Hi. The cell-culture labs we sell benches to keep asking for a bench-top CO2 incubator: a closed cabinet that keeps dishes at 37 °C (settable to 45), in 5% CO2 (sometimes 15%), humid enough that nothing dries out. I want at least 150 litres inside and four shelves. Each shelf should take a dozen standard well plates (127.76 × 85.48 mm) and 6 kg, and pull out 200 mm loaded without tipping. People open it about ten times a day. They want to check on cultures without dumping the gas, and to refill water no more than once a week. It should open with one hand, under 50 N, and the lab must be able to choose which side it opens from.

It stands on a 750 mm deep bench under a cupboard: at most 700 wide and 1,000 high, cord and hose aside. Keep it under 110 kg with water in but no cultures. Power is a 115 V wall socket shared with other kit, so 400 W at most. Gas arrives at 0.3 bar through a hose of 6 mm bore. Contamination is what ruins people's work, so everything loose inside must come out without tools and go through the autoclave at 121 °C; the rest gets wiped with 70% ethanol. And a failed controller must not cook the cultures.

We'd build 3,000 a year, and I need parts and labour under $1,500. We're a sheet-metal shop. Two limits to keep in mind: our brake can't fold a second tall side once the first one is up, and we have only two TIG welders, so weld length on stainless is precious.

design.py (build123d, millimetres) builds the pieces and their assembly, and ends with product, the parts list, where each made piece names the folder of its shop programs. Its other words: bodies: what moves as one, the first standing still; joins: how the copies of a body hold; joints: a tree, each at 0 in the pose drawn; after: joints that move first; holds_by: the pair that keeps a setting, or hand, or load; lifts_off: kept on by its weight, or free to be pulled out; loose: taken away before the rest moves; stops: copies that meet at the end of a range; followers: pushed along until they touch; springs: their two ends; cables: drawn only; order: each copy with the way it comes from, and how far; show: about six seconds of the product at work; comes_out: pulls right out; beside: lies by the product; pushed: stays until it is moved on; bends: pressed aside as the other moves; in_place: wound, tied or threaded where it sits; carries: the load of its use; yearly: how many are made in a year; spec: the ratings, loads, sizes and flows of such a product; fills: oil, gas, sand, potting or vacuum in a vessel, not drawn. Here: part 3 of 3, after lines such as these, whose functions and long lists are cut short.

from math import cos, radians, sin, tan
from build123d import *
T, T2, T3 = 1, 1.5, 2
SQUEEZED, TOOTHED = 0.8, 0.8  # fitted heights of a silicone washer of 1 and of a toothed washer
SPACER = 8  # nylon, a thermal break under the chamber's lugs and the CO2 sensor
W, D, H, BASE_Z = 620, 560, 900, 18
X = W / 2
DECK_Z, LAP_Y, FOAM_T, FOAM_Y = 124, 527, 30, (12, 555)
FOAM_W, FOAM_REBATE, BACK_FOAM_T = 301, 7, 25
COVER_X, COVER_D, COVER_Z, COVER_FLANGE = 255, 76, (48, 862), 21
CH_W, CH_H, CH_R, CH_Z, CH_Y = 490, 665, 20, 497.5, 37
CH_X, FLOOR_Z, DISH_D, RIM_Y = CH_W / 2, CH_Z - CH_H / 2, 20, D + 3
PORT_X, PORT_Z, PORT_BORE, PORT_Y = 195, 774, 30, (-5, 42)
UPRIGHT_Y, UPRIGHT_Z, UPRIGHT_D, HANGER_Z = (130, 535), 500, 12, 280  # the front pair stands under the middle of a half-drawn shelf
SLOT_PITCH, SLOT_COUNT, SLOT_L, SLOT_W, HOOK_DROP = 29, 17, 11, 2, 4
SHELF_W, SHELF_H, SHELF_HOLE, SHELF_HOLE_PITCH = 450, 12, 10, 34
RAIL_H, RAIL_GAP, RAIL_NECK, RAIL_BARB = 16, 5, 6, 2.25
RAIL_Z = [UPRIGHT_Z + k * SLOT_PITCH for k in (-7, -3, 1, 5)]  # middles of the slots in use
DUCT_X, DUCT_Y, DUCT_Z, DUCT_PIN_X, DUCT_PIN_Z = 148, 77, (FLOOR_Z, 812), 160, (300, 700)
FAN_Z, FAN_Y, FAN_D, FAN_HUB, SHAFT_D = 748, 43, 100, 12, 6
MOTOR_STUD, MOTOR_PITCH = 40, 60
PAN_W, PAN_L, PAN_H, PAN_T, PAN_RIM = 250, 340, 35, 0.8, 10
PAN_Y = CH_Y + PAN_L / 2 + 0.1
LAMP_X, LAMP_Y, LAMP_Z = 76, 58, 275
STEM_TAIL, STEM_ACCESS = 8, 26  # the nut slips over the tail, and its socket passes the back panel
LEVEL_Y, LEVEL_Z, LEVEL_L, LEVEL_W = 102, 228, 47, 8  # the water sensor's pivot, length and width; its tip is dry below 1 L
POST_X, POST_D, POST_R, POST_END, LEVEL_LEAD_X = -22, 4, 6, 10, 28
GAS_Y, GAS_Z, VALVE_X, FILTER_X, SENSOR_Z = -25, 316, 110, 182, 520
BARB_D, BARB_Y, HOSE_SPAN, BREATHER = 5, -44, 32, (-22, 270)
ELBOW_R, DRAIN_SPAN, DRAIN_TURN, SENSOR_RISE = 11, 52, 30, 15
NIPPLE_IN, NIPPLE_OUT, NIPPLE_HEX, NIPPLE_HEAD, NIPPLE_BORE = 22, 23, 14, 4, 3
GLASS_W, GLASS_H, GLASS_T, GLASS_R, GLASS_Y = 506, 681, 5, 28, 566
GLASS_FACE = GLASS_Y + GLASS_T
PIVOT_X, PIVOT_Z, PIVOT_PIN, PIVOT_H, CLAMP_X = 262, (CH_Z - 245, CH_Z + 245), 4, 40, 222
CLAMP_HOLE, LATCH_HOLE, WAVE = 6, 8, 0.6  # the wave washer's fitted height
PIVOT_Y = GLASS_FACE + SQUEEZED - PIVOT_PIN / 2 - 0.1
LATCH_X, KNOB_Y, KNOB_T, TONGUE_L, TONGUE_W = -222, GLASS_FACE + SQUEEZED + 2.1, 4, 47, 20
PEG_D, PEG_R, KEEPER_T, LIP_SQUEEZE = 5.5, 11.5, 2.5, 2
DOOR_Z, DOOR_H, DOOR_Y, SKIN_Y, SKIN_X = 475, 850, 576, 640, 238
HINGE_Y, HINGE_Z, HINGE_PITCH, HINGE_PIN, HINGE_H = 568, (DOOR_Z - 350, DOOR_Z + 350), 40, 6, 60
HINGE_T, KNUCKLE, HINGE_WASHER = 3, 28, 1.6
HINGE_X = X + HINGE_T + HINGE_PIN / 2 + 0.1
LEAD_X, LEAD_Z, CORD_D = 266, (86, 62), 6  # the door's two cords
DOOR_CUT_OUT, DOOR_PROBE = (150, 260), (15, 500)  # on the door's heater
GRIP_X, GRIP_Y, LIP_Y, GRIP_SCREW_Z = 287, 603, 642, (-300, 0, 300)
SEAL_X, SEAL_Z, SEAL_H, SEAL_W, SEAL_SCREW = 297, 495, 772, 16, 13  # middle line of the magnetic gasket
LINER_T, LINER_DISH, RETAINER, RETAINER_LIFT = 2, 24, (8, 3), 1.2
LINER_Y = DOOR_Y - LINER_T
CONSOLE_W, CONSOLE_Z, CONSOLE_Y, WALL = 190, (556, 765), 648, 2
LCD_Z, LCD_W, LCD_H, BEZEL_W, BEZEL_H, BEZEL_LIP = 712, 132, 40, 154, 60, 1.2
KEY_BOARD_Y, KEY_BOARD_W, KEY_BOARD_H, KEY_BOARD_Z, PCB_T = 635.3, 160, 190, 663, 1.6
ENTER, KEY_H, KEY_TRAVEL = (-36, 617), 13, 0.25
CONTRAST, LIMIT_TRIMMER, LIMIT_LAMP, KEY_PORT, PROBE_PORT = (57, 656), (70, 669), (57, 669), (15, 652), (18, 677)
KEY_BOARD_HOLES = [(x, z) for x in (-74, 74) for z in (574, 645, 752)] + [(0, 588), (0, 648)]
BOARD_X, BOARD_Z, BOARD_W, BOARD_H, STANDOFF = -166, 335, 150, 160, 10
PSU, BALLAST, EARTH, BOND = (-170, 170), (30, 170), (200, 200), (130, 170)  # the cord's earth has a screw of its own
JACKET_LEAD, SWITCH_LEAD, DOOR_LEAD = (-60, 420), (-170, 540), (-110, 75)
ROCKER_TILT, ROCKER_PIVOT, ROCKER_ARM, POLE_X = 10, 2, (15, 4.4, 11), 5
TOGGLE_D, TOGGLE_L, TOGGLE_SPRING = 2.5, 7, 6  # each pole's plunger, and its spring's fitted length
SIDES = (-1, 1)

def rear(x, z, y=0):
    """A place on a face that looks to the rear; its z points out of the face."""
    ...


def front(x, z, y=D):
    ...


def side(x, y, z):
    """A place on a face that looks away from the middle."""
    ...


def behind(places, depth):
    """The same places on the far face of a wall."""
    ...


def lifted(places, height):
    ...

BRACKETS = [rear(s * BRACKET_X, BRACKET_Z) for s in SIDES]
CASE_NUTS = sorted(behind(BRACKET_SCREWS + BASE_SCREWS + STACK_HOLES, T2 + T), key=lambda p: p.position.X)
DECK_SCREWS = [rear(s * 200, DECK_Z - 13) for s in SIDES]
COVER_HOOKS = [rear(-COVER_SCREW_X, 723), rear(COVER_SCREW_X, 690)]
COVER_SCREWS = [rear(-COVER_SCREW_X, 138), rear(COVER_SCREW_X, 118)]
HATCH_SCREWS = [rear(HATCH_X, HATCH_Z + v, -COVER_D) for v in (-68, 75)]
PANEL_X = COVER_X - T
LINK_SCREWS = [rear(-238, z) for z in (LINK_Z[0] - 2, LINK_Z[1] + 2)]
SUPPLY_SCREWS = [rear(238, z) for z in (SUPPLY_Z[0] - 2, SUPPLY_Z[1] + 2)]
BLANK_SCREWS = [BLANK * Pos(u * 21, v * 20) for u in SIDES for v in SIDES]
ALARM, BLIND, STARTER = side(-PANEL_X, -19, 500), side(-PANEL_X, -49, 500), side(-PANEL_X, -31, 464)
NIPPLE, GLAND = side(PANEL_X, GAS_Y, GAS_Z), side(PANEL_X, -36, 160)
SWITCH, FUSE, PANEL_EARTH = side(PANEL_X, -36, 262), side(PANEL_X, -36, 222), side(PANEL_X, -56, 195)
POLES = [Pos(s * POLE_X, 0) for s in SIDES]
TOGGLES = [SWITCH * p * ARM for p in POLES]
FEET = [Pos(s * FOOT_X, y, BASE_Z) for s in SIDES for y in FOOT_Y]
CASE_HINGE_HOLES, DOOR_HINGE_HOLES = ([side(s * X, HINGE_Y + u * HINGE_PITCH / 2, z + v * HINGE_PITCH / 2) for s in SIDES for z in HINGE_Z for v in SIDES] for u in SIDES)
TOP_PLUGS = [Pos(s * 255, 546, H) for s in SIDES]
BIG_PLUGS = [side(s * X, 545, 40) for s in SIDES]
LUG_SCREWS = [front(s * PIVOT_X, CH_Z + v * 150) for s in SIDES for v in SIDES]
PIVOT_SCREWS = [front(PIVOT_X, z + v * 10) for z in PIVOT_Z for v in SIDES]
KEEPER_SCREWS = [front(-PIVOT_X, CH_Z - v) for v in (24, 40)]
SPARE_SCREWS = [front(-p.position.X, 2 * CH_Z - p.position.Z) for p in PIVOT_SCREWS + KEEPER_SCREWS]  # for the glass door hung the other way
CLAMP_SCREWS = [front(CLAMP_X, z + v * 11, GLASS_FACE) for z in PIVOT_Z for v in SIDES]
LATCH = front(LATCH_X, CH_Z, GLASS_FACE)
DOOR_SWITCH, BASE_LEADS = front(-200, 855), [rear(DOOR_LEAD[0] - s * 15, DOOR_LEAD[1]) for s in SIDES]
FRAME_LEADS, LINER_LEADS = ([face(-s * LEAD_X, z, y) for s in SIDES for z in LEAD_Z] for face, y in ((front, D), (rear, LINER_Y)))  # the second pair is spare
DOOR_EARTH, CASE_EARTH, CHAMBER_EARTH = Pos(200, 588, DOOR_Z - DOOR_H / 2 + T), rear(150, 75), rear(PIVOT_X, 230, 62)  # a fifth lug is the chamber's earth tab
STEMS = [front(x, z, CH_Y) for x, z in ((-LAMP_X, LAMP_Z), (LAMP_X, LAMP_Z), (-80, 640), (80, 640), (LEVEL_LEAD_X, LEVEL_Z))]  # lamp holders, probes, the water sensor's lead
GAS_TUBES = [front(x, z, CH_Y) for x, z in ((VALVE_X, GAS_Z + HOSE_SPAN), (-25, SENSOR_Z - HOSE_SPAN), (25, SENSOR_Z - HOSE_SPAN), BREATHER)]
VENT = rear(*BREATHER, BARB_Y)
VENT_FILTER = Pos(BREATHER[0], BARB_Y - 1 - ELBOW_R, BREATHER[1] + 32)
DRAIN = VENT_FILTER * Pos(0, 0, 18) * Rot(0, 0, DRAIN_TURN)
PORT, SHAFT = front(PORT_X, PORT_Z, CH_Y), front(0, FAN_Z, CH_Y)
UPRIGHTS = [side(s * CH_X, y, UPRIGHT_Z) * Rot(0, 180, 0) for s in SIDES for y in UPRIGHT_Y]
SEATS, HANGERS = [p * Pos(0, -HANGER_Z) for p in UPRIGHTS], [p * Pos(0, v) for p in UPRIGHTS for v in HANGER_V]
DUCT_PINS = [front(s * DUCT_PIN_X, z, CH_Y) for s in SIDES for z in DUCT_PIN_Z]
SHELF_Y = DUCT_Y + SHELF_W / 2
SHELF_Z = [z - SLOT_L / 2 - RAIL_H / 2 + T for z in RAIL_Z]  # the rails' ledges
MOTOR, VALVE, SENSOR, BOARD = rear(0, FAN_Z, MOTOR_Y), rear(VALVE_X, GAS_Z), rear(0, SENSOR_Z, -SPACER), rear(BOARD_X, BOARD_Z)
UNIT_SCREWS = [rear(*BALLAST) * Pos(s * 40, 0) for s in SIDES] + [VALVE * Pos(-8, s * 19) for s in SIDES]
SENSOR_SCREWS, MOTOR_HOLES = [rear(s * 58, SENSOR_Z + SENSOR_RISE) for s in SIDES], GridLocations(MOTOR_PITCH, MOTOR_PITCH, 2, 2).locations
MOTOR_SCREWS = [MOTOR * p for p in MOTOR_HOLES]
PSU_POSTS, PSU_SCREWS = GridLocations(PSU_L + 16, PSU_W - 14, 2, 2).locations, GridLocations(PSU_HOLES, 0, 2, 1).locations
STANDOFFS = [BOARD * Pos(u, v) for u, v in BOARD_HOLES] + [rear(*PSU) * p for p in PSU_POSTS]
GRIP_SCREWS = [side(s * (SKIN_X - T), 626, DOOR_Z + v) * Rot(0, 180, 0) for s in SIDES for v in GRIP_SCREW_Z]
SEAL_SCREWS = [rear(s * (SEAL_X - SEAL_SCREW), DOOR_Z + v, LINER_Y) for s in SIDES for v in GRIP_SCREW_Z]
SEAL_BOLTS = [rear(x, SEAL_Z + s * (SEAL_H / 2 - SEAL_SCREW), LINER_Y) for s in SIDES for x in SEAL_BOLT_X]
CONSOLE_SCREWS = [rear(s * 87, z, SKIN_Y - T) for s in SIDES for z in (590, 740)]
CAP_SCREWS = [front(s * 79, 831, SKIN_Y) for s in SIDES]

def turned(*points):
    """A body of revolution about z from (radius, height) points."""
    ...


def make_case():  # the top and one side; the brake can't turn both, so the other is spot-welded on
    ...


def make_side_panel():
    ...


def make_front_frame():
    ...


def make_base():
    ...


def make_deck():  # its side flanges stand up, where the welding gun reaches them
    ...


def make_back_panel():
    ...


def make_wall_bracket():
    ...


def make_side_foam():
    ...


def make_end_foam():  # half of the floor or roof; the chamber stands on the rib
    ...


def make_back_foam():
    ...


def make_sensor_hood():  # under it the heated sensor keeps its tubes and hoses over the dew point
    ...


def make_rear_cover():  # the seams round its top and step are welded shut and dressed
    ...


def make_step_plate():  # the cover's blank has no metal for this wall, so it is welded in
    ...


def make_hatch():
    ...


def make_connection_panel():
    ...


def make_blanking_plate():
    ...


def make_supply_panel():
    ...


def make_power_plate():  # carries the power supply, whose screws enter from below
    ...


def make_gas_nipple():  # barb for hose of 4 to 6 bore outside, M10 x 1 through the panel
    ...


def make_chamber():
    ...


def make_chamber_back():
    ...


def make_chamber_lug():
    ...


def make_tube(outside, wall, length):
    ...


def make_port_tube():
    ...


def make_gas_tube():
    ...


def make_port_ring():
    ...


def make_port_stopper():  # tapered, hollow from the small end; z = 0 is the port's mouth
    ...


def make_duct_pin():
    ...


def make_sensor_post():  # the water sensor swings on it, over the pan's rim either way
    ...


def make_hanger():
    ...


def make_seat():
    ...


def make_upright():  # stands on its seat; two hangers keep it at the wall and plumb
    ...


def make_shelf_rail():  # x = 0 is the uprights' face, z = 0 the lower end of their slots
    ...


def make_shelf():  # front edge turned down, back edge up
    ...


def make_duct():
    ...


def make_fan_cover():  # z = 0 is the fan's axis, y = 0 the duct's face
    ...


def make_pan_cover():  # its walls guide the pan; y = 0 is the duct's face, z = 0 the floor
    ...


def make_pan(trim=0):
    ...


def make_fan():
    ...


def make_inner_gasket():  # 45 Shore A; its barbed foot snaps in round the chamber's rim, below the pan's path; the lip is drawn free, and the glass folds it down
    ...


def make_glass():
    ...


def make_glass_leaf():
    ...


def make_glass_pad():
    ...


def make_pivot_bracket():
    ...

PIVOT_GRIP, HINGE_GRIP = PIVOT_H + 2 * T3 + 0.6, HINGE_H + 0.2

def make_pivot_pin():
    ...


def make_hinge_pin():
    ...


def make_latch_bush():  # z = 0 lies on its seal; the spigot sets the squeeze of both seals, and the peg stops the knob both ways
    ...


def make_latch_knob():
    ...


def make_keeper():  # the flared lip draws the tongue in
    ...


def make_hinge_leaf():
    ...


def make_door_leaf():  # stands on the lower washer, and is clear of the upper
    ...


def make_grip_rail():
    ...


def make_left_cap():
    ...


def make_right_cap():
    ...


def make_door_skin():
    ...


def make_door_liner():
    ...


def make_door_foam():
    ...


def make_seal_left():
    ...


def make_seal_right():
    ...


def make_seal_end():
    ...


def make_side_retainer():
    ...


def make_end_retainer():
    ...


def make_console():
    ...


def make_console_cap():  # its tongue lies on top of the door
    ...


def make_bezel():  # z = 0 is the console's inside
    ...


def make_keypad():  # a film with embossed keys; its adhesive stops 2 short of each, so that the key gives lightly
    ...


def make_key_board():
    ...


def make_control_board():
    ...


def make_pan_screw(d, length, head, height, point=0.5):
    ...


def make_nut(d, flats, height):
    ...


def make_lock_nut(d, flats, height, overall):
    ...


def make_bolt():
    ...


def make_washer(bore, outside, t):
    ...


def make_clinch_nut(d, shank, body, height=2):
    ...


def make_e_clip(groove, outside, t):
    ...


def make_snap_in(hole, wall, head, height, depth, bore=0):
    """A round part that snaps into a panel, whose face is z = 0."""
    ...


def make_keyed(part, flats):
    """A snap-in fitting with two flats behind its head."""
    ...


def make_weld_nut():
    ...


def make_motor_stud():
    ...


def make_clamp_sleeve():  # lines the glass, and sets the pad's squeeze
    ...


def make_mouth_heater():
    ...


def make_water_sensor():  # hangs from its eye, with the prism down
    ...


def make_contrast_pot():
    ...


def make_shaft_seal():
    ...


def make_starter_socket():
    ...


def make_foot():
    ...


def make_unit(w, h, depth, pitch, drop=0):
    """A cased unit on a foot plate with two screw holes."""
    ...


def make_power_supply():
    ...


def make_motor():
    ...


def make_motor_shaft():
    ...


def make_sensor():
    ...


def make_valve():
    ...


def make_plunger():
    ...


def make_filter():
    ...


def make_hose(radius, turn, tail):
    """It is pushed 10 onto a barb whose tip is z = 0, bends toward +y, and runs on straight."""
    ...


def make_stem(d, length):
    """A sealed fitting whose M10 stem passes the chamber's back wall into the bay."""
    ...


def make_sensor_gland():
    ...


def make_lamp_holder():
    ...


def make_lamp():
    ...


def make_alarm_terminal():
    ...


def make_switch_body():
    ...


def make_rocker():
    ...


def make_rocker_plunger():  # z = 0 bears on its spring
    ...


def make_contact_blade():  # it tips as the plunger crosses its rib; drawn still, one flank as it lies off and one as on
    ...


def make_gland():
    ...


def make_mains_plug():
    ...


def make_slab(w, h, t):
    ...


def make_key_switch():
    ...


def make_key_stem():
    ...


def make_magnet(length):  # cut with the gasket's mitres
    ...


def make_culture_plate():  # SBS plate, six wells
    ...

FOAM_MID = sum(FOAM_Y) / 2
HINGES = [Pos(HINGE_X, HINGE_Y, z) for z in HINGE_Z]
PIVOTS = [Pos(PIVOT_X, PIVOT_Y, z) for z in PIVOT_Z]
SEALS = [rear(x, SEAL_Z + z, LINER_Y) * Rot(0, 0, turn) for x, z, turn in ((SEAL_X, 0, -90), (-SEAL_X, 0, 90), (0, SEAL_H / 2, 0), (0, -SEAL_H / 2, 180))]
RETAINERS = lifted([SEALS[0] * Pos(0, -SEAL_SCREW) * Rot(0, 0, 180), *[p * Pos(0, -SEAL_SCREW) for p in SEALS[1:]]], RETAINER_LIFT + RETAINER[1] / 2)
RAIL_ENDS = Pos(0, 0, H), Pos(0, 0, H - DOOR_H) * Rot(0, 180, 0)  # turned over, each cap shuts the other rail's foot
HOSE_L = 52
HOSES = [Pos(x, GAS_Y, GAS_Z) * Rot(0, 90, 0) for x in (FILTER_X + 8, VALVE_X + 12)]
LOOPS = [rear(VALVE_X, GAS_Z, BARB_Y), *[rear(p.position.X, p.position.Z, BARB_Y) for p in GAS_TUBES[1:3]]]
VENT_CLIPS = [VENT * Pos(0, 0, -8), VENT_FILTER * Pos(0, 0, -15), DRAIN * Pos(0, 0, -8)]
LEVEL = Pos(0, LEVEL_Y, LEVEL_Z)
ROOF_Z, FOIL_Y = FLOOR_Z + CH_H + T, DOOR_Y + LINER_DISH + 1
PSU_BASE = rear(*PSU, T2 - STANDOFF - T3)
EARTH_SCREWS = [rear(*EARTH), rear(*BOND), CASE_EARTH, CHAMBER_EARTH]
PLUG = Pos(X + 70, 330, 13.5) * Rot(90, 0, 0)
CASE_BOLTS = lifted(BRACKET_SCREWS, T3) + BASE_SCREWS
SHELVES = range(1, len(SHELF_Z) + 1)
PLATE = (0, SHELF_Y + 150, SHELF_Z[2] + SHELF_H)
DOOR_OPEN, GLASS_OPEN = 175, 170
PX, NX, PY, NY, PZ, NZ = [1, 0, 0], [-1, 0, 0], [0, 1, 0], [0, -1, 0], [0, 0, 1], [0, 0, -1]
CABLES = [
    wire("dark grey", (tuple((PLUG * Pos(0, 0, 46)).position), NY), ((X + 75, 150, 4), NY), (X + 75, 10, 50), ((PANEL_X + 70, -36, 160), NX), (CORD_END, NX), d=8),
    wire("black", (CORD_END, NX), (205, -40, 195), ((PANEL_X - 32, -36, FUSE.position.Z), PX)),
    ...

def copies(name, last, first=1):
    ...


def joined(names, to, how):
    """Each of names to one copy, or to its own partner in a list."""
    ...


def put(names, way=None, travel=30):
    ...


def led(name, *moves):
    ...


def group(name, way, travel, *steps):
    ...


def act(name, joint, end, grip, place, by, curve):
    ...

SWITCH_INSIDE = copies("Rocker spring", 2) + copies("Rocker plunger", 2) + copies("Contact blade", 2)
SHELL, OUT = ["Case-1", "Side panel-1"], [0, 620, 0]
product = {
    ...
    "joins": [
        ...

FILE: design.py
        *joined(copies("Hose clip", 13), [hose for hose in copies("Hose", 2) + copies("Hose loop", 3) + ["Vent hose-1"] for end in SIDES] + ["Drain hose-1"], "clamp"),
        *joined([*copies("Hose loop", 3), "Vent hose-1"] * 2, copies("Gas tube", 4) + ["Valve-1", "CO2 sensor-1", "CO2 sensor-1", "Gas filter-2"], "press"), ["Drain hose-1", "Gas filter-2", "press"],
        # The furniture also hooks into slots, keyholes and hangers, and lifts out without tools
        *joined(copies("Upright", 4), copies("Seat", 4), "rests"), ["Duct-1", "Chamber-1", "rests"],
        *[[f"Shelf rail-{k + 1}", f"Upright-{k // 4 * 2 + u}", "rests"] for k in range(8) for u in (1, 2)],
        ["Fan cover-1", "Duct-1", "rests"], ["Pan cover-1", "Chamber-1", "rests"],
        ["Door foam-1", "Door skin-1", "glue"], ["Door heater-1", "Door liner-1", "glue"], *joined(["Door cut-out-1", "Door probe-1"], "Door heater-1", "glue"),
        *joined(["Right cap-1", "Left cap-1", "Left cap-2", "Right cap-2"], copies("Grip rail", 2) * 2, "glue"),
        *joined(["Bezel-1", "Keypad-1"], "Console-1", "glue"), *joined(["Display-1", "Contrast pot-1", "Key switch-1"], "Key board-1", "solder"),
        *[[a, b, "weld"] for a in ("Seal left-1", "Seal right-1") for b in copies("Seal end", 2)],
    ],
    "joints": [
        {"name": "door", "type": "hinge", "on": "cabinet", "moves": "door", "at": [HINGE_X, HINGE_Y, DOOR_Z], "axis": NZ, "range": [0, DOOR_OPEN], "holds_by": ["Side magnet-2", "Front frame-1"]},
        {"name": "glass", "type": "hinge", "on": "cabinet", "moves": "glass", "at": [PIVOT_X, PIVOT_Y, CH_Z], "axis": NZ, "range": [0, GLASS_OPEN], "after": {"door": DOOR_OPEN, "latch": 90}, "holds_by": "hand"},
        {"name": "latch", "type": "hinge", "on": "glass", "moves": "latch", "at": [LATCH_X, KNOB_Y, CH_Z], "axis": PY, "range": [0, 90], "after": {"door": DOOR_OPEN}, "holds_by": ["Wave washer-1", "Latch knob-1"]},
        *[{"name": f"shelf {k}", "type": "slide", "on": "cabinet", "moves": f"shelf {k}", "at": [0, SHELF_Y, z], "axis": PY, "range": [0, 420], "comes_out": True,
           "after": {"door": DOOR_OPEN, "latch": 90, "glass": 110}} for k, z in zip(SHELVES, SHELF_Z)],
        {"name": "pan", "type": "slide", "on": "cabinet", "moves": "pan", "at": [0, PAN_Y, FLOOR_Z], "axis": PY, "range": [0, 530], "comes_out": True, "lifts_off": True,
         "after": {"door": DOOR_OPEN, "latch": 90, "glass": 110}},
        {"name": "water sensor", "type": "hinge", "on": "cabinet", "moves": "water sensor", "at": LEVEL.position, "axis": PX, "range": [-70, 70], "holds_by": "load"},
        {"name": "plate", "type": "slide", "on": "shelf 3", "moves": "plate", "at": PLATE, "axis": PZ, "range": [0, 30], "loose": True, "after": {"door": DOOR_OPEN, "latch": 90, "glass": 110, "shelf 3": 200}},
        {"name": "stopper", "type": "slide", "on": "cabinet", "moves": "stopper", "at": [PORT_X, 0, PORT_Z], "axis": NY, "range": [0, 25], "loose": True, "holds_by": ["Port stopper-1", "Port tube-1"]},
        {"name": "fan", "type": "hinge", "on": "cabinet", "moves": "fan", "at": [0, 0, FAN_Z], "axis": PY},
        {"name": "valve", "type": "slide", "on": "cabinet", "moves": "plunger", "at": [VALVE_X, GAS_Y, GAS_Z], "axis": NX, "range": [0, 1.5]},
        {"name": "mains", "type": "hinge", "on": "cabinet", "moves": "rocker", "at": SWITCH.position, "axis": PY, "range": [0, 2 * ROCKER_TILT]},
        *[{"name": f"rocker plunger {k}", "type": "slide", "on": "rocker", "moves": f"rocker plunger {k}", "at": p.position, "axis": p.z_axis.direction, "range": [-1, 0.5]} for k, p in enumerate(TOGGLES, 1)],
        {"name": "door switch", "type": "slide", "on": "cabinet", "moves": "switch pin", "at": DOOR_SWITCH.position, "axis": PY, "range": [-2, 5]},
        {"name": "contrast", "type": "hinge", "on": "door", "moves": "contrast", "at": [CONTRAST[0], CONSOLE_Y, CONTRAST[1]], "axis": PY, "range": [-140, 140]},
        {"name": "key", "type": "slide", "on": "door", "moves": "key", "at": [ENTER[0], CONSOLE_Y, ENTER[1]], "axis": NY, "range": [0, KEY_TRAVEL]},
    ],
    "stops": [
        {"joint": "door", "at": 0, "between": ["Seal right-1", "Front frame-1"]}, {"joint": "glass", "at": 0, "between": ["Glass-1", "Inner gasket-1"]},
        *[{"joint": "latch", "at": a, "between": ["Latch knob-1", "Latch bush-1"]} for a in (0, 90)],
        *[{"joint": "mains", "at": a, "between": ["Rocker-1", "Mains switch-1"]} for a in (0, 2 * ROCKER_TILT)],
        *[{"joint": f"shelf {k}", "at": 0, "between": [f"Shelf-{k}", "Duct-1"]} for k in SHELVES], {"joint": "pan", "at": 0, "between": ["Pan-1", "Chamber back-1"]},
    ],
    "bends": [["Inner gasket-1", "Glass-1"]],
    "followers": [{"joint": "door switch", "between": ["Door switch pin-1", "Door liner-1"], "toward": 1}, {"joint": "water sensor", "between": ["Water sensor-1", "Pan-1"], "pushed": True},
                  *[{"joint": f"rocker plunger {k}", "between": [f"Rocker plunger-{k}", f"Contact blade-{k}"], "toward": 1} for k in (1, 2)]],
    "springs": [{"copy": f"Rocker spring-{k}", "from": ["rocker", p.position], "to": [f"rocker plunger {k}", (p * Pos(0, 0, TOGGLE_SPRING)).position]} for k, p in enumerate(TOGGLES, 1)],
    "order": [
        put("Case-1"), put(copies("Case nut", 4), PY), *group("side", PX, 40, put("Side panel-1"), put(copies("Case nut", 8, 5), PY)),
        *group("base", NZ, 120, put("Base-1"), put(copies("Foot nut", 4), PZ, 100), put("Base nut-1", PY, 600)),
        *group("deck", PY, 600, put("Deck-1"), put(copies("Deck nut", 2), PY)),
        *group("frame", PY, 60, put("Front frame-1"), put(copies("Hinge nut", 4), PX), put(copies("Hinge nut", 8, 5), NX), put(copies("Frame nut", 12), NY, 50)),
        *[step for k in range(1, 5) for step in group(f"foot {k}", NZ, 40, put(f"Foot-{k}"), put(f"Lock nut-{k}", PZ))],
        put(copies("Cord bush", 2), NY), put([*copies("Cord guide", 2), *copies("Lead plug", 2), *copies("Spare screw", 6), "Door switch-1", "Door switch pin-1"], PY, 50),
        *[led(f"End foam-{k + 1}", [0, 0, v * 45], [-s * 30, 0, 0], [0, -580, 0]) for k, (v, s) in enumerate((v, s) for v in (1, -1) for s in SIDES)],
        *[led(f"Side foam-{k}", [-s * 40, 0, 0], [0, -580, 0]) for k, s in enumerate(SIDES, 1)],
        *group("chamber", NY, 640, put("Chamber-1"), put(copies("Chamber lug", 2), NX), put(copies("Chamber lug", 5, 3), PX),
               *[led(f"{name}-{k}", [30 if k <= n / 2 else -30, 0, 0], OUT) for name, n in (("Hanger", 8), ("Seat", 4)) for k in range(1, n + 1)],
               *group("chamber back", NY, 60, put("Chamber back-1"), put(["Port tube-1", *copies("Gas tube", 4), *copies("Motor stud", 4)], NY, 60), put([*copies("Duct pin", 4), "Sensor post-1"], PY, 40)),
               put("Wall heater-1", NX), put("Wall heater-2", PX), put("Floor heater-1", NZ), put("Roof heater-1", PZ), {"put": ["Mouth heater-1"], "in_place": "wound"}, put("Cut-out-1", PZ),
               put("Shaft seal-1", PY, 620), put(copies("Spacer", 4), PY), put("Earth washer-4", NY, 120), put("Earth screw-4", NY, 120)),
        put(copies("Lug screw", 4), PY),
        *group("back", NY, 100, put("Back panel-1"), put(copies("Standoff", 9), PY), put(copies("Grommet", 2), NY), put("Back foam-1", PY, 40)),
        put(copies("Deck screw", 2), NY, 60), put(copies("Wall bracket", 2), NY, 60), put(copies("Case washer", 6), NY, 60), put(copies("Case bolt", 6), NY, 60),
        put(copies("Stem seal", 5), PY, 620), put([*copies("Lamp holder", 2), *copies("Probe", 2), "Sensor gland-1"], PY, 620), put(copies("Stem nut", 5), NY, 90), put(copies("Stem grommet", 5), NY, 60),
        put("Port ring-1", NY, 60), put("Port stopper-1", NY, 60), put(["Motor-1", "Motor shaft-1"], NY, 120), put(copies("Spacer", 6, 5), NY, 60), put(["CO2 sensor-1", "Ballast-1"], NY, 60),
        *group("power", NY, 60, put("Power supply-1"), put("Power plate-1", PY), put(copies("Power screw", 2), PY)),
        put("Control board-1", NY, 60), put(copies("Board screw", 9), NY, 60), put(copies("Earth washer", 3), NY, 60), put(copies("Earth screw", 3), NY, 60),
        *group("connections", NY, 90, put("Connection panel-1"), put(copies("Blank nut", 4), PX, 40), put(["Blanking plate-1", "Alarm terminal-1", "Blind grommet-1", "Starter socket-1"], NX, 40),
               put(copies("Blank screw", 4), NX), put("Starter-1", NX, 50)),
        *group("supply", NY, 90, put("Supply panel-1"), put(["Gas nipple-1", "Gland-1", "Fuse holder-1", "Mains switch-1", "Rocker-1", *SWITCH_INSIDE], PX, 50), put(["Nipple nut-1", "Gland nut-1"], NX, 50),
               put("Earth screw-6", PX), put("Earth washer-6", NX), put("Earth nut-2", NX)),
        put(copies("Panel washer", 4), NY, 90), put(copies("Panel screw", 4), NY, 90),
        *[led(name, [-65, 0, 0], [0, -90, 0]) for name in ("Hose-1", "Hose clip-1", "Hose clip-2", "Gas filter-1")],
        *[led(name, [-55, 0, 0], [0, -90, 0]) for name in ("Hose-2", "Hose clip-3", "Hose clip-4")],
        {"put": ["Valve-1", "Valve plunger-1"], "path": [[-15, 0, 0], [0, -90, 0]]}, put(copies("Unit washer", 10), NY, 90), put(copies("Unit screw", 8) + copies("Sensor screw", 2), NY, 90),
        *[step for k in range(1, 4) for step in group(f"loop {k}", NY, 60, put(f"Hose loop-{k}"), put(copies("Hose clip", 2 * k + 4, 2 * k + 3), PY))], put("Sensor hood-1", NY, 90),
        *group("vent", NY, 90, put("Vent hose-1"), put("Hose clip-11", PY), put("Hose clip-12", PZ), put("Gas filter-2", PZ),
               *group("drain", PZ, 320, put("Drain hose-1"), put("Hose clip-13", NZ, 300))),
        put(copies("Cover screw", 2), NY, 90),
        {"group": "cover", "steps": [put("Rear cover-1"), put(["Step plate-1", *copies("Hatch nut", 2)], PY, 90), put("Hatch-1", NY),
                                     put(copies("Panel washer", 8, 7), NY), put(copies("Hatch screw", 2), NY)]},
        led("@cover", [0, 0, 6], [0, -100, 0]), put(copies("Panel washer", 6, 5), NY, 90), put(copies("Cover screw", 4, 3), NY, 90), put("Mains plug-1", PX),
        put(["Fan-1", "UV lamp-1", "Port stopper-2"], PY, 620), put("Fan clip-1", PY, 620), put("Pan-1", PY, 620),
        *[led(name, [30, 0, 0], [0, 0, 25], OUT) for name in ("Post clip-1", "Water sensor-1", "Post clip-2")], led("Duct-1", [0, 0, 9], OUT), led("Fan cover-1", [0, 0, 4.5], OUT), led("Pan cover-1", [0, 0, 4.5], OUT),
        *[led(f"Upright-{k}", [0, 0, 9], [30 if k < 3 else -30, 0, 0], OUT) for k in range(1, 5)],

        *[led(f"Shelf rail-{k}", [0, 0, (SLOT_L - RAIL_NECK) / 2], [30 if k < 5 else -30, 0, 0], OUT) for k in range(1, 9)],
        put("Inner gasket-1", PY), put(copies("Shelf", 4), PY, 620), led("Culture plate-1", [0, 0, 10], OUT),
        put(copies("Pivot bracket", 2), PY), put(copies("Pivot screw", 4), PY),
        *group("glass", PY, 40, put("Glass-1"), put([*copies("Glass pad", 2), "Bush seal-1"], PY), put([*copies("Glass leaf", 2), "Latch bush-1"], PY), put(copies("Clamp screw", 4), PY),
               put(copies("Clamp sleeve", 4), NY), put(copies("Clamp washer", 4), NY), put(copies("Clamp nut", 4), NY), put("Latch knob-1", PY), put("Wave washer-1", PY), put("Latch washer-1", PY), put("Latch screw-1", PY, 40),
               put("Bush seal-2", NY), put("Latch plate-1", NY), put("Latch nut-1", NY)),
        *[led(f"Pivot pin-{k}", [0, 0, 50], [0, 40, 0]) for k in (1, 2)], put(copies("Pivot clip", 2), PY), put("Keeper-1", PY), put(copies("Keeper screw", 2), PY),
        put(copies("Hinge leaf", 2), PX), put(copies("Hinge screw", 4), PX),
        put([*copies("Side plug", 4), "Big plug-1"], NX), put("Big plug-2", PX), put(copies("Side plug", 6, 5), PZ),
        *group("door", PY, 80, put("Door skin-1"), put("Earth screw-5", NZ), put("Earth washer-5", PZ), put("Earth nut-1", PZ),
               *group("right rail", NX, 40, put("Grip rail-1"), put(copies("Rail nut", 4), PX, 90)), *group("left rail", PX, 40, put("Grip rail-2"), put(copies("Rail nut", 8, 5), NX, 90)),
               *[led(f"Grip screw-{k}", [30 if k < 4 else -30, 0, 0], [0, -80, 0]) for k in range(1, 7)],
               *group("console", PY, 30, put("Console-1"), put("Bezel-1", NY), put("Keypad-1", PY),
                      *group("key board", NY, 30, put("Key board-1"), put(["Display-1", "Contrast pot-1", "Contrast knob-1", "Key switch-1", "Key stem-1"], PY)), put(copies("Key board screw", 8), NY)),
               put(copies("Console screw", 4), NY, 80), put("Console cap-1", PY, 80), put(copies("Cap screw", 2), PY), put("Door foam-1", NY, 80),
               *group("liner", NY, 40, put("Door liner-1"), put("Door heater-1", PY), put(["Door cut-out-1", "Door probe-1"], PY), put(copies("Cord bush", 4, 3) + copies("Lead plug", 4, 3), NY),
                      *group("seal", NY, 30, put("Seal end-1"), put("End magnet-1", PX, 620),
                             *group("seal left", NZ, 30, put("Seal left-1"), put("Side magnet-1", PZ, 800)), *group("seal right", NZ, 30, put("Seal right-1"), put("Side magnet-2", PZ, 800)),
                             *group("seal end", NZ, 30, put("Seal end-2"), put("End magnet-2", PX, 620))),
                      put(copies("End retainer", 2), NY), put(copies("Seal bolt", 6), NY), put(copies("Seal nut", 6), PY, 40)),
               put(copies("Side retainer", 2), NY), put(copies("Seal screw", 6), NY),
               put(["Left cap-1", "Right cap-1"], PZ), put(["Left cap-2", "Right cap-2"], NZ), put(copies("Door leaf", 2), PX), put(copies("Rail screw", 4), NX), put(copies("Rail screw", 8, 5), PX)),
        put(copies("Hinge washer", 4), PX), *[led(f"Hinge pin-{k}", [0, 0, 66], [30, 0, 0]) for k in (1, 2)], put(copies("Hinge clip", 2), PX),
    ],
    "show": [
        {"move": {"door": DOOR_OPEN}, "seconds": 1.2}, {"move": {"latch": 90}, "seconds": 0.4}, {"move": {"glass": 110}, "seconds": 0.8}, {"move": {"shelf 3": 220}, "seconds": 0.7},
        {"move": {"shelf 3": 0}, "seconds": 0.6}, {"move": {"glass": 0}, "seconds": 0.6}, {"move": {"latch": 0}, "seconds": 0.3}, {"move": {"door": 0}, "seconds": 0.9},
        {"light": True, "seconds": 0.3}, {"move": {"fan": 720}, "seconds": 0.7, "steady": True},
    ],
    "carries": [{"on": [f"Shelf-{k}"], "newtons": 70} for k in SHELVES],
    "fills": [{"in": "Pan-1", "of": "water", "litres": 1.5}],
    "beside": ["Mains plug-1"],
    "cables": CABLES,
    "spec": {
        "size": [620, 730, 905], "grams": 93000,  # without hinges and cord; the mass at most
        "volts": 115, "watts": 350, "hot": {name: 60 for name in (*copies("Wall heater", 2), "Floor heater-1", "Roof heater-1", "Mouth heater-1", "Door heater-1")},
        "flows": [{"of": "CO2", "bar": 0.3, "in": [PANEL_X + NIPPLE_OUT - 2, GAS_Y, GAS_Z], "out": [VALVE_X, CH_Y + 4, GAS_Z + HOSE_SPAN], "open": {"valve": 1.5}, "shut": {"valve": 0}, "bore": 2}],
        "wetted": ["Pan-1", "Pan cover-1", "Duct-1", "Fan-1", "Shelf-1", "Shelf rail-1", "Upright-1", "Chamber-1"],
        "meets": ["water", "ethanol", "autoclave"],  # only the loose pieces are autoclaved; the chamber is wiped
        "range_c": [10, 50],  # it only heats: from 5 over a room of 5 to 35
        "bar": 0.3, "loads": [{"in": "Gas nipple-1", "bar": 0.3}],  # in the gas line; the chamber vents through a filter
        "acts": [
            act("door", "door", 110, "Grip rail-1", [1 - X, LIP_Y - 11, 500], [*copies("Side magnet", 2), *copies("End magnet", 2)], [[0, 25], [0.3, 8], [2, 2], [110, 0.5]]),
            act("turn latch", "latch", 90, "Latch knob-1", [LATCH_X, KNOB_Y + 12, CH_Z + 24],
                [["Latch knob-1", "Keeper-1"], ["Glass-1", "Inner gasket-1"], ["Wave washer-1", "Latch knob-1"], ["Latch knob-1", "Latch bush-1"]], [[0, 350], [27, 350], [35, 80], [90, 80]]),
            act("swing glass door", "glass", 110, "Latch knob-1", [LATCH_X, KNOB_Y + 12, CH_Z + 24], ["friction of the pivots"], [[0, 0.5], [110, 0.3]]),
            act("drawer", "shelf 3", 220, "Shelf-3", [100, SHELF_Y + SHELF_W / 2 - T, SHELF_Z[2] + 4], [["Shelf-3", "Shelf rail-3"], ["Shelf-3", "Shelf rail-7"]], [[0, 6], [5, 5], [220, 5]]),
            act("lift", "plate", 30, "Culture plate-1", [PLATE[0], PLATE[1], PLATE[2] + 10], ["its weight"], [[0, 0.6], [30, 0.6]]),
            act("pull humidity pan", "pan", 400, "Pan-1", [0, PAN_Y + PAN_L / 2 - 1, FLOOR_Z + PAN_H - PAN_T / 2], [["Pan-1", "Chamber-1"]], [[0, 7], [5, 6], [400, 6]]),
            act("key press", "key", KEY_TRAVEL, "Key stem-1", [ENTER[0], KEY_BOARD_Y + KEY_H, ENTER[1]], ["snap dome of the bought switch", "the film over it"],
                [[0, 1.2], [0.15, 3], [0.2, 2.6], [KEY_TRAVEL, 4]]),  # the finger presses the film, and the film the stem
            act("pull port stopper", "stopper", 25, "Port stopper-1", [PORT_X, PORT_Y[0] - 5, PORT_Z], [["Port stopper-1", "Port tube-1"]], [[0, 20], [3, 8], [6, 0.1], [25, 0.1]]),
            act("switch on", "mains", 2 * ROCKER_TILT, "Rocker-1", [PANEL_X + 4, -36, SWITCH.position.Z - 6],
                [*copies("Rocker spring", 2), *[[f"Rocker plunger-{k}", f"Contact blade-{k}"] for k in (1, 2)]], [[0, 3], [8, 2.3], [10, 1.1], [12, -0.1], [20, -0.7]]),
        ],
    },
}

if __name__ == "__main__":
    m3, m4, m5 = make_pan_screw(3, 6, 5.6, 2.4), make_pan_screw(4, 8, 8, 3.1), make_pan_screw(5, 10, 9.5, 3.7)
    tapping, clinch4, clinch5 = make_pan_screw(2.9, 6.5, 5.5, 2.4, 2.3), make_clinch_nut(4, 5.4, 7.9), make_clinch_nut(5, 6.4, 8.7)
    toothed, m4_long = make_washer(4.3, 8, TOOTHED), make_pan_screw(4, 16, 8, 3.1)

    def at(places, piece):
        return [p * piece for p in places]

    assembly = Compound(children=[
        Location() * make_case(),  # Case-1
        Location() * make_side_panel(),  # Side panel-1
        Location() * make_front_frame(),  # Front frame-1
        Location() * make_base(),  # Base-1
        Location() * make_deck(),  # Deck-1
        Location() * make_back_panel(),  # Back panel-1
        *at(BRACKETS, make_wall_bracket()),  # Wall bracket
        *at(CASE_BOLTS, make_washer(5.3, 10, 1)),  # Case washer
        *at(lifted(CASE_BOLTS, 1), make_bolt()),  # Case bolt
        *at(CASE_NUTS, clinch5),  # Case nut
        *at(behind([CASE_EARTH], T2), clinch4),  # Base nut
        *at(DECK_SCREWS, m4),  # Deck screw
        *at(behind(DECK_SCREWS, 2 * T2), clinch4),  # Deck nut
        *at(behind(CASE_HINGE_HOLES, T + T2), clinch5),  # Hinge nut
        *at(behind(PIVOT_SCREWS + KEEPER_SCREWS + SPARE_SCREWS, T2), clinch4),  # Frame nut
        *at(SPARE_SCREWS, m4),  # Spare screw
        *at(FEET, make_foot()),  # Foot
        *at(lifted(FEET, T2), make_weld_nut()),  # Foot nut
        *at(behind(FEET, 0), make_nut(8, 13, 4)),  # Lock nut
        *at(CASE_HINGE_HOLES[:4] + TOP_PLUGS, turned((0, -6), (2.55, -6), (2.55, 0), (5.5, 0), (4.5, 1.2), (0, 1.8))),  # Side plug
        *at(BIG_PLUGS, make_snap_in(12, T, 20, 2, 8)),  # Big plug
        *at([rear(*p) for p in (JACKET_LEAD, SWITCH_LEAD)], make_snap_in(12, T2, 17, 2, 5, 8)),  # Grommet
        *at(behind(STEMS, CH_Y), make_snap_in(STEM_ACCESS, T2, 31, 2, 5, STEM_TAIL)),  # Stem grommet
        *at(BASE_LEADS + LINER_LEADS[:2], make_snap_in(12, LINER_T, 17, 2, 6, CORD_D)),  # Cord bush
        *at(FRAME_LEADS[:2], make_snap_in(12, T2, 17, 2, 6, CORD_D + 2)),  # Cord guide
        *at(FRAME_LEADS[2:] + LINER_LEADS[2:], make_snap_in(12, LINER_T, 17, 2, 6)),  # Lead plug
        *at([Pos(s * (X - T), FOAM_MID, (H - T + DECK_Z) / 2) * Rot(0, -s * 90, 0) for s in SIDES], make_side_foam()),  # Side foam
        *at([Pos(s * (FOAM_W + 1) / 2, FOAM_MID, z) * Rot(0, turn, 0) for z, turn in ((DECK_Z, 0), (H - T, 180)) for s in SIDES], make_end_foam()),  # End foam
        Location() * make_back_foam(),  # Back foam-1
        Location() * make_rear_cover(),  # Rear cover-1
        Location() * make_step_plate(),  # Step plate-1
        *at(lifted(COVER_HOOKS, T) + lifted(COVER_SCREWS, T + TOOTHED), m4),  # Cover screw
        Location() * make_hatch(),  # Hatch-1
        *at(lifted(HATCH_SCREWS, T + TOOTHED), m4),  # Hatch screw
        *at(behind(HATCH_SCREWS, T), clinch4),  # Hatch nut
        Location() * make_connection_panel(),  # Connection panel-1
        Location() * make_supply_panel(),  # Supply panel-1
        *at(lifted(LINK_SCREWS + SUPPLY_SCREWS, T + TOOTHED), m4),  # Panel screw
        *at(lifted(LINK_SCREWS + SUPPLY_SCREWS + COVER_SCREWS + HATCH_SCREWS, T), toothed),  # Panel washer
        Location() * make_blanking_plate(),  # Blanking plate-1
        *at(lifted(BLANK_SCREWS, T), m3),  # Blank screw
        *at(behind(BLANK_SCREWS, T), make_clinch_nut(3, 4.2, 6.3, 1.5)),  # Blank nut
        ALARM * make_alarm_terminal(),  # Alarm terminal-1
        BLIND * make_snap_in(20, T, 26, 2.5, 4),  # Blind grommet-1
        STARTER * make_starter_socket(),  # Starter socket-1
        STARTER * turned((0, -16), (10.5, -16), (10.5, 19), (9.5, 20), (0, 20)),  # Starter-1
        NIPPLE * make_gas_nipple(),  # Gas nipple-1
        *at(behind([NIPPLE], T), make_nut(10, 16, 5)),  # Nipple nut
        GLAND * make_gland(),  # Gland-1
        *at(behind([GLAND], T), make_nut(16, 24, 8)),  # Gland nut
        FUSE * make_keyed(make_snap_in(12, T, 15, 6, 32), 11),  # Fuse holder-1
        SWITCH * make_switch_body(),  # Mains switch-1
        SWITCH * make_rocker(),  # Rocker-1
        *at(TOGGLES, make_tube(2.4, 0.25, TOGGLE_SPRING)),  # Rocker spring
        *at(lifted(TOGGLES, TOGGLE_SPRING), make_rocker_plunger()),  # Rocker plunger
        *at([SWITCH * p for p in POLES], make_contact_blade()),  # Contact blade
        PLUG * make_mains_plug(),  # Mains plug-1
        MOTOR * make_motor(),  # Motor-1
        MOTOR * make_motor_shaft(),  # Motor shaft-1
        *at(lifted(MOTOR_SCREWS, -MOTOR_STUD), make_motor_stud()),  # Motor stud
        SENSOR * make_sensor(),  # CO2 sensor-1
        rear(0, SENSOR_Z + 2) * make_sensor_hood(),  # Sensor hood-1
        *at(behind(LUG_SCREWS, T2) + SENSOR_SCREWS, make_washer(4.3, 12, SPACER)),  # Spacer
        *at(lifted(SENSOR_SCREWS, SPACER + T2 + TOOTHED), m4_long),  # Sensor screw
        PSU_BASE * make_power_supply(),  # Power supply-1
        PSU_BASE * Pos(0, 0, -T3) * make_power_plate(),  # Power plate-1
        *at(behind([PSU_BASE * p for p in PSU_SCREWS], T3), make_pan_screw(3, 4, 5.6, 2.4)),  # Power screw
        rear(*BALLAST) * make_unit(64, 36, 30, 40),  # Ballast-1
        VALVE * make_valve(),  # Valve-1
        VALVE * make_plunger(),  # Valve plunger-1
        *at(lifted(UNIT_SCREWS + MOTOR_SCREWS + lifted(SENSOR_SCREWS, SPACER), T2), toothed),  # Unit washer
        *at(lifted(UNIT_SCREWS + MOTOR_SCREWS, T2 + TOOTHED), m4),  # Unit screw
        *at([*EARTH_SCREWS, DOOR_EARTH, *behind([PANEL_EARTH], T)], toothed),  # Earth washer
        *at([*lifted(EARTH_SCREWS, TOOTHED), *behind([DOOR_EARTH], T), PANEL_EARTH], m4),  # Earth screw
        *at(lifted([DOOR_EARTH, *behind([PANEL_EARTH], T)], TOOTHED), make_nut(4, 7, 3.2)),  # Earth nut
        *at([Pos(FILTER_X, GAS_Y, GAS_Z) * Rot(0, 90, 0), VENT_FILTER], make_filter()),  # Gas filter
        *at(HOSES, make_tube(8, 1.75, HOSE_L)),  # Hose
        *at([p * Pos(0, 0, u) for p in HOSES for u in (HOSE_L - 7, 2)] + [p * Pos(0, v, -8) for p in LOOPS for v in (0, HOSE_SPAN)] + VENT_CLIPS, make_tube(9.5, 0.85, 5)),  # Hose clip
        *at(LOOPS, make_hose(HOSE_SPAN / 2, 180, 11)),  # Hose loop
        VENT * make_hose(ELBOW_R, 90, 13),  # Vent hose-1
        DRAIN * make_hose(DRAIN_SPAN / 2, 180, DRAIN.position.Z - COVER_Z[0] + 5),  # Drain hose-1
        *at(lifted(STANDOFFS, -T2), make_washer(3, 4.2, STANDOFF)),  # Standoff
        BOARD * Pos(0, 0, STANDOFF - T2) * make_control_board(),  # Control board-1
        *at(lifted(STANDOFFS[:5], STANDOFF - T2 + PCB_T) + lifted(STANDOFFS[5:], STANDOFF - T2 + T3), m3),  # Board screw
        Location() * make_chamber(),  # Chamber-1
        Location() * make_chamber_back(),  # Chamber back-1
        *at([p * Pos(0, 0, -T2 - SPACER) * Rot(0, 0, 180 * (p.position.X > 0)) for p in LUG_SCREWS] + [CHAMBER_EARTH], make_chamber_lug()),  # Chamber lug
        *at(LUG_SCREWS, m4_long),  # Lug screw
        *at([side(s * (CH_X + T), 305, UPRIGHT_Z) for s in SIDES], make_slab(390, 540, 1)),  # Wall heater
        Pos(0, 260, FLOOR_Z - T - 1) * make_slab(250, 380, 1),  # Floor heater-1
        Pos(0, 305, ROOF_Z) * make_slab(400, 390, 1),  # Roof heater-1
        Location() * make_mouth_heater(),  # Mouth heater-1
        Pos(CH_X - 60, 150, ROOF_Z + 1) * make_slab(20, 30, 4),  # Cut-out-1
        front(PORT_X, PORT_Z, PORT_Y[0]) * make_port_tube(),  # Port tube-1
        rear(PORT_X, PORT_Z) * make_port_ring(),  # Port ring-1
        *at([rear(PORT_X, PORT_Z, PORT_Y[0]), front(PORT_X, PORT_Z, PORT_Y[1])], make_port_stopper()),  # Port stopper
        *at(lifted(GAS_TUBES, BARB_Y - CH_Y), make_gas_tube()),  # Gas tube
        SHAFT * make_shaft_seal(),  # Shaft seal-1
        *at(STEMS, make_washer(10, 18, 1)),  # Stem seal
        *at(STEMS[:2], make_lamp_holder()),  # Lamp holder
        *at(STEMS[2:4], make_stem(5, 30)),  # Probe
        STEMS[4] * make_sensor_gland(),  # Sensor gland-1
        Location() * make_sensor_post(),  # Sensor post-1
        LEVEL * make_water_sensor(),  # Water sensor-1
        *at([LEVEL * Rot(0, s * 90, 0) * Pos(0, 0, LEVEL_W / 2 + 1.2) for s in SIDES], make_washer(POST_D - 0.08, 10, 0.8)),  # Post clip
        *at(behind(STEMS, T), make_nut(10, 16, 5)),  # Stem nut
        front(0, LAMP_Z, LAMP_Y) * make_lamp(),  # UV lamp-1
        front(0, FAN_Z, FAN_Y) * make_fan(),  # Fan-1
        front(0, FAN_Z, FAN_Y + FAN_HUB - 4) * make_washer(11.65, 12.6, 4),  # Fan clip-1
        *at(DUCT_PINS, make_duct_pin()),  # Duct pin
        Location() * make_duct(),  # Duct-1
        Pos(0, DUCT_Y, FAN_Z) * make_fan_cover(),  # Fan cover-1
        Pos(0, DUCT_Y, FLOOR_Z) * make_pan_cover(),  # Pan cover-1
        Pos(0, PAN_Y, FLOOR_Z) * make_pan(),  # Pan-1
        *at(HANGERS, make_hanger()),  # Hanger
        *at(SEATS, make_seat()),  # Seat
        *at(UPRIGHTS, make_upright()),  # Upright
        *at([Pos(s * (CH_X - UPRIGHT_D), sum(UPRIGHT_Y) / 2, z - SLOT_L / 2) * Rot(0, 0, 90 - 90 * s) for s in SIDES for z in RAIL_Z], make_shelf_rail()),  # Shelf rail
        *at([Pos(0, SHELF_Y, z) for z in SHELF_Z], make_shelf()),  # Shelf
        Pos(PLATE) * make_culture_plate(),  # Culture plate-1
        front(0, CH_Z) * make_inner_gasket(),  # Inner gasket-1
        Location() * make_glass(),  # Glass-1
        *at([front(CLAMP_X, z, GLASS_FACE) for z in PIVOT_Z], make_glass_pad()),  # Glass pad

        *at([p * Rot(0, 0, -90) for p in PIVOTS], make_glass_leaf()),  # Glass leaf
        *at(lifted(CLAMP_SCREWS, SQUEEZED + T2), m4_long),  # Clamp screw
        *at(behind(CLAMP_SCREWS, GLASS_T), make_clamp_sleeve()),  # Clamp sleeve
        *at(behind(CLAMP_SCREWS, GLASS_T + 1), make_washer(4.3, 12, 1)),  # Clamp washer
        *at(behind(CLAMP_SCREWS, GLASS_T + 2), make_lock_nut(4, 7, 3.2, 5)),  # Clamp nut
        *at([front(PIVOT_X, z) for z in PIVOT_Z], make_pivot_bracket()),  # Pivot bracket
        *at(lifted(PIVOT_SCREWS, T3), m4),  # Pivot screw
        *at(lifted(PIVOTS, PIVOT_GRIP / 2 - 0.1), make_pivot_pin()),  # Pivot pin
        *at([p * Rot(0, 0, -90) for p in lifted(PIVOTS, -PIVOT_GRIP / 2 - 0.72)], make_e_clip(3.2, 7, 0.6)),  # Pivot clip
        *at([LATCH, *behind([LATCH], GLASS_T)], make_washer(LATCH_HOLE, 30, 1)),  # Bush seal
        LATCH * Pos(0, 0, SQUEEZED) * make_latch_bush(),  # Latch bush-1
        front(LATCH_X, CH_Z, KNOB_Y) * make_latch_knob(),  # Latch knob-1
        front(LATCH_X, CH_Z, KNOB_Y + KNOB_T - 0.2) * make_washer(10.2, 15, WAVE + 0.2),  # Wave washer-1
        front(LATCH_X, CH_Z, KNOB_Y + KNOB_T + WAVE) * make_washer(5.3, 15, 1.2),  # Latch washer-1
        front(LATCH_X, CH_Z, KNOB_Y + KNOB_T + WAVE + 1.2) * make_pan_screw(5, 25, 9.5, 3.7),  # Latch screw-1
        rear(LATCH_X, CH_Z, GLASS_Y - SQUEEZED) * make_washer(5.3, 30, 1.5),  # Latch plate-1
        rear(LATCH_X, CH_Z, GLASS_Y - SQUEEZED - 1.5) * make_lock_nut(5, 8, 4.7, 6.2),  # Latch nut-1
        front(-PIVOT_X, CH_Z) * make_keeper(),  # Keeper-1
        *at(lifted(KEEPER_SCREWS, KEEPER_T), m4),  # Keeper screw
        DOOR_SWITCH * make_snap_in(12, T2, 16, 2, 25, 6.1),  # Door switch-1
        DOOR_SWITCH * turned((0, -10), (3, -10), (3, LINER_Y - D - 1), (2, LINER_Y - D), (0, LINER_Y - D)),  # Door switch pin-1
        *at(HINGES, make_hinge_leaf()),  # Hinge leaf
        *at([p * Rot(180, 0, 0) for p in HINGES], make_door_leaf()),  # Door leaf
        *at(lifted(HINGES, -KNUCKLE / 2 - HINGE_WASHER) + lifted(HINGES, KNUCKLE / 2 - 0.4), make_washer(6.4, 12, HINGE_WASHER)),  # Hinge washer
        *at(lifted(HINGES, HINGE_H / 2), make_hinge_pin()),  # Hinge pin
        *at([p * Rot(0, 0, 180) for p in lifted(HINGES, HINGE_H / 2 - HINGE_GRIP - 0.72)], make_e_clip(5, 11, 0.7)),  # Hinge clip
        *at(lifted(CASE_HINGE_HOLES[4:], HINGE_T), m5),  # Hinge screw
        Location() * make_door_skin(),  # Door skin-1
        *at([Pos(0, 0, DOOR_Z) * Rot(0, turn, 0) for turn in (180, 0)], make_grip_rail()),  # Grip rail
        *at(behind(DOOR_HINGE_HOLES, WALL), clinch5),  # Rail nut
        *at(DOOR_HINGE_HOLES[:4] + lifted(DOOR_HINGE_HOLES[4:], HINGE_T), m5),  # Rail screw
        *at(GRIP_SCREWS, make_pan_screw(4.2, 9.5, 8, 3.5, 3.4)),  # Grip screw
        *at(RAIL_ENDS, make_left_cap()),  # Left cap
        *at(RAIL_ENDS, make_right_cap()),  # Right cap
        Location() * make_door_foam(),  # Door foam-1
        Location() * make_door_liner(),  # Door liner-1
        front(0, SEAL_Z - 4, DOOR_Y + LINER_DISH) * make_slab(440, 640, 1),  # Door heater-1
        front(*DOOR_CUT_OUT, FOIL_Y) * make_slab(20, 30, 4),  # Door cut-out-1
        front(*DOOR_PROBE, FOIL_Y) * make_slab(8, 20, 4),  # Door probe-1
        SEALS[0] * make_seal_left(),  # Seal left-1
        SEALS[1] * make_seal_right(),  # Seal right-1
        *at(SEALS[2:], make_seal_end()),  # Seal end
        *at(lifted(SEALS[:2], LINER_Y - D - 4), make_magnet(SEAL_H)),  # Side magnet
        *at(lifted(SEALS[2:], LINER_Y - D - 4), make_magnet(2 * SEAL_X)),  # End magnet
        *at(RETAINERS[:2], make_side_retainer()),  # Side retainer
        *at(RETAINERS[2:], make_end_retainer()),  # End retainer
        *at(lifted(SEAL_SCREWS, RETAINER_LIFT + RETAINER[1]), make_pan_screw(2.9, 13, 5.5, 2.4, 2.3)),  # Seal screw
        *at(lifted(SEAL_BOLTS, RETAINER_LIFT + RETAINER[1]), make_pan_screw(3, 12, 5.6, 2.4)),  # Seal bolt
        *at(behind(SEAL_BOLTS, LINER_T), make_lock_nut(3, 5.5, 2.4, 4)),  # Seal nut
        Location() * make_console(),  # Console-1
        *at(CONSOLE_SCREWS, tapping),  # Console screw
        Location() * make_console_cap(),  # Console cap-1
        *at(lifted(CAP_SCREWS, WALL), tapping),  # Cap screw
        front(0, LCD_Z, CONSOLE_Y - WALL) * make_bezel(),  # Bezel-1
        front(0, KEY_BOARD_Z, CONSOLE_Y) * make_keypad(),  # Keypad-1
        front(0, KEY_BOARD_Z, KEY_BOARD_Y - PCB_T) * make_key_board(),  # Key board-1
        *at([rear(x, z, KEY_BOARD_Y - PCB_T) for x, z in KEY_BOARD_HOLES], tapping),  # Key board screw
        front(0, LCD_Z, KEY_BOARD_Y) * make_slab(LCD_W + 12, LCD_H + 12, 9),  # Display-1
        front(*CONTRAST, KEY_BOARD_Y) * make_contrast_pot(),  # Contrast pot-1
        front(*CONTRAST, KEY_BOARD_Y) * turned((0, 1), (3, 1), (3, 19.5), (2.5, 20), (0, 20)),  # Contrast knob-1
        front(*ENTER, KEY_BOARD_Y) * make_key_switch(),  # Key switch-1
        front(*ENTER, KEY_BOARD_Y + 2) * make_key_stem(),  # Key stem-1
    ])
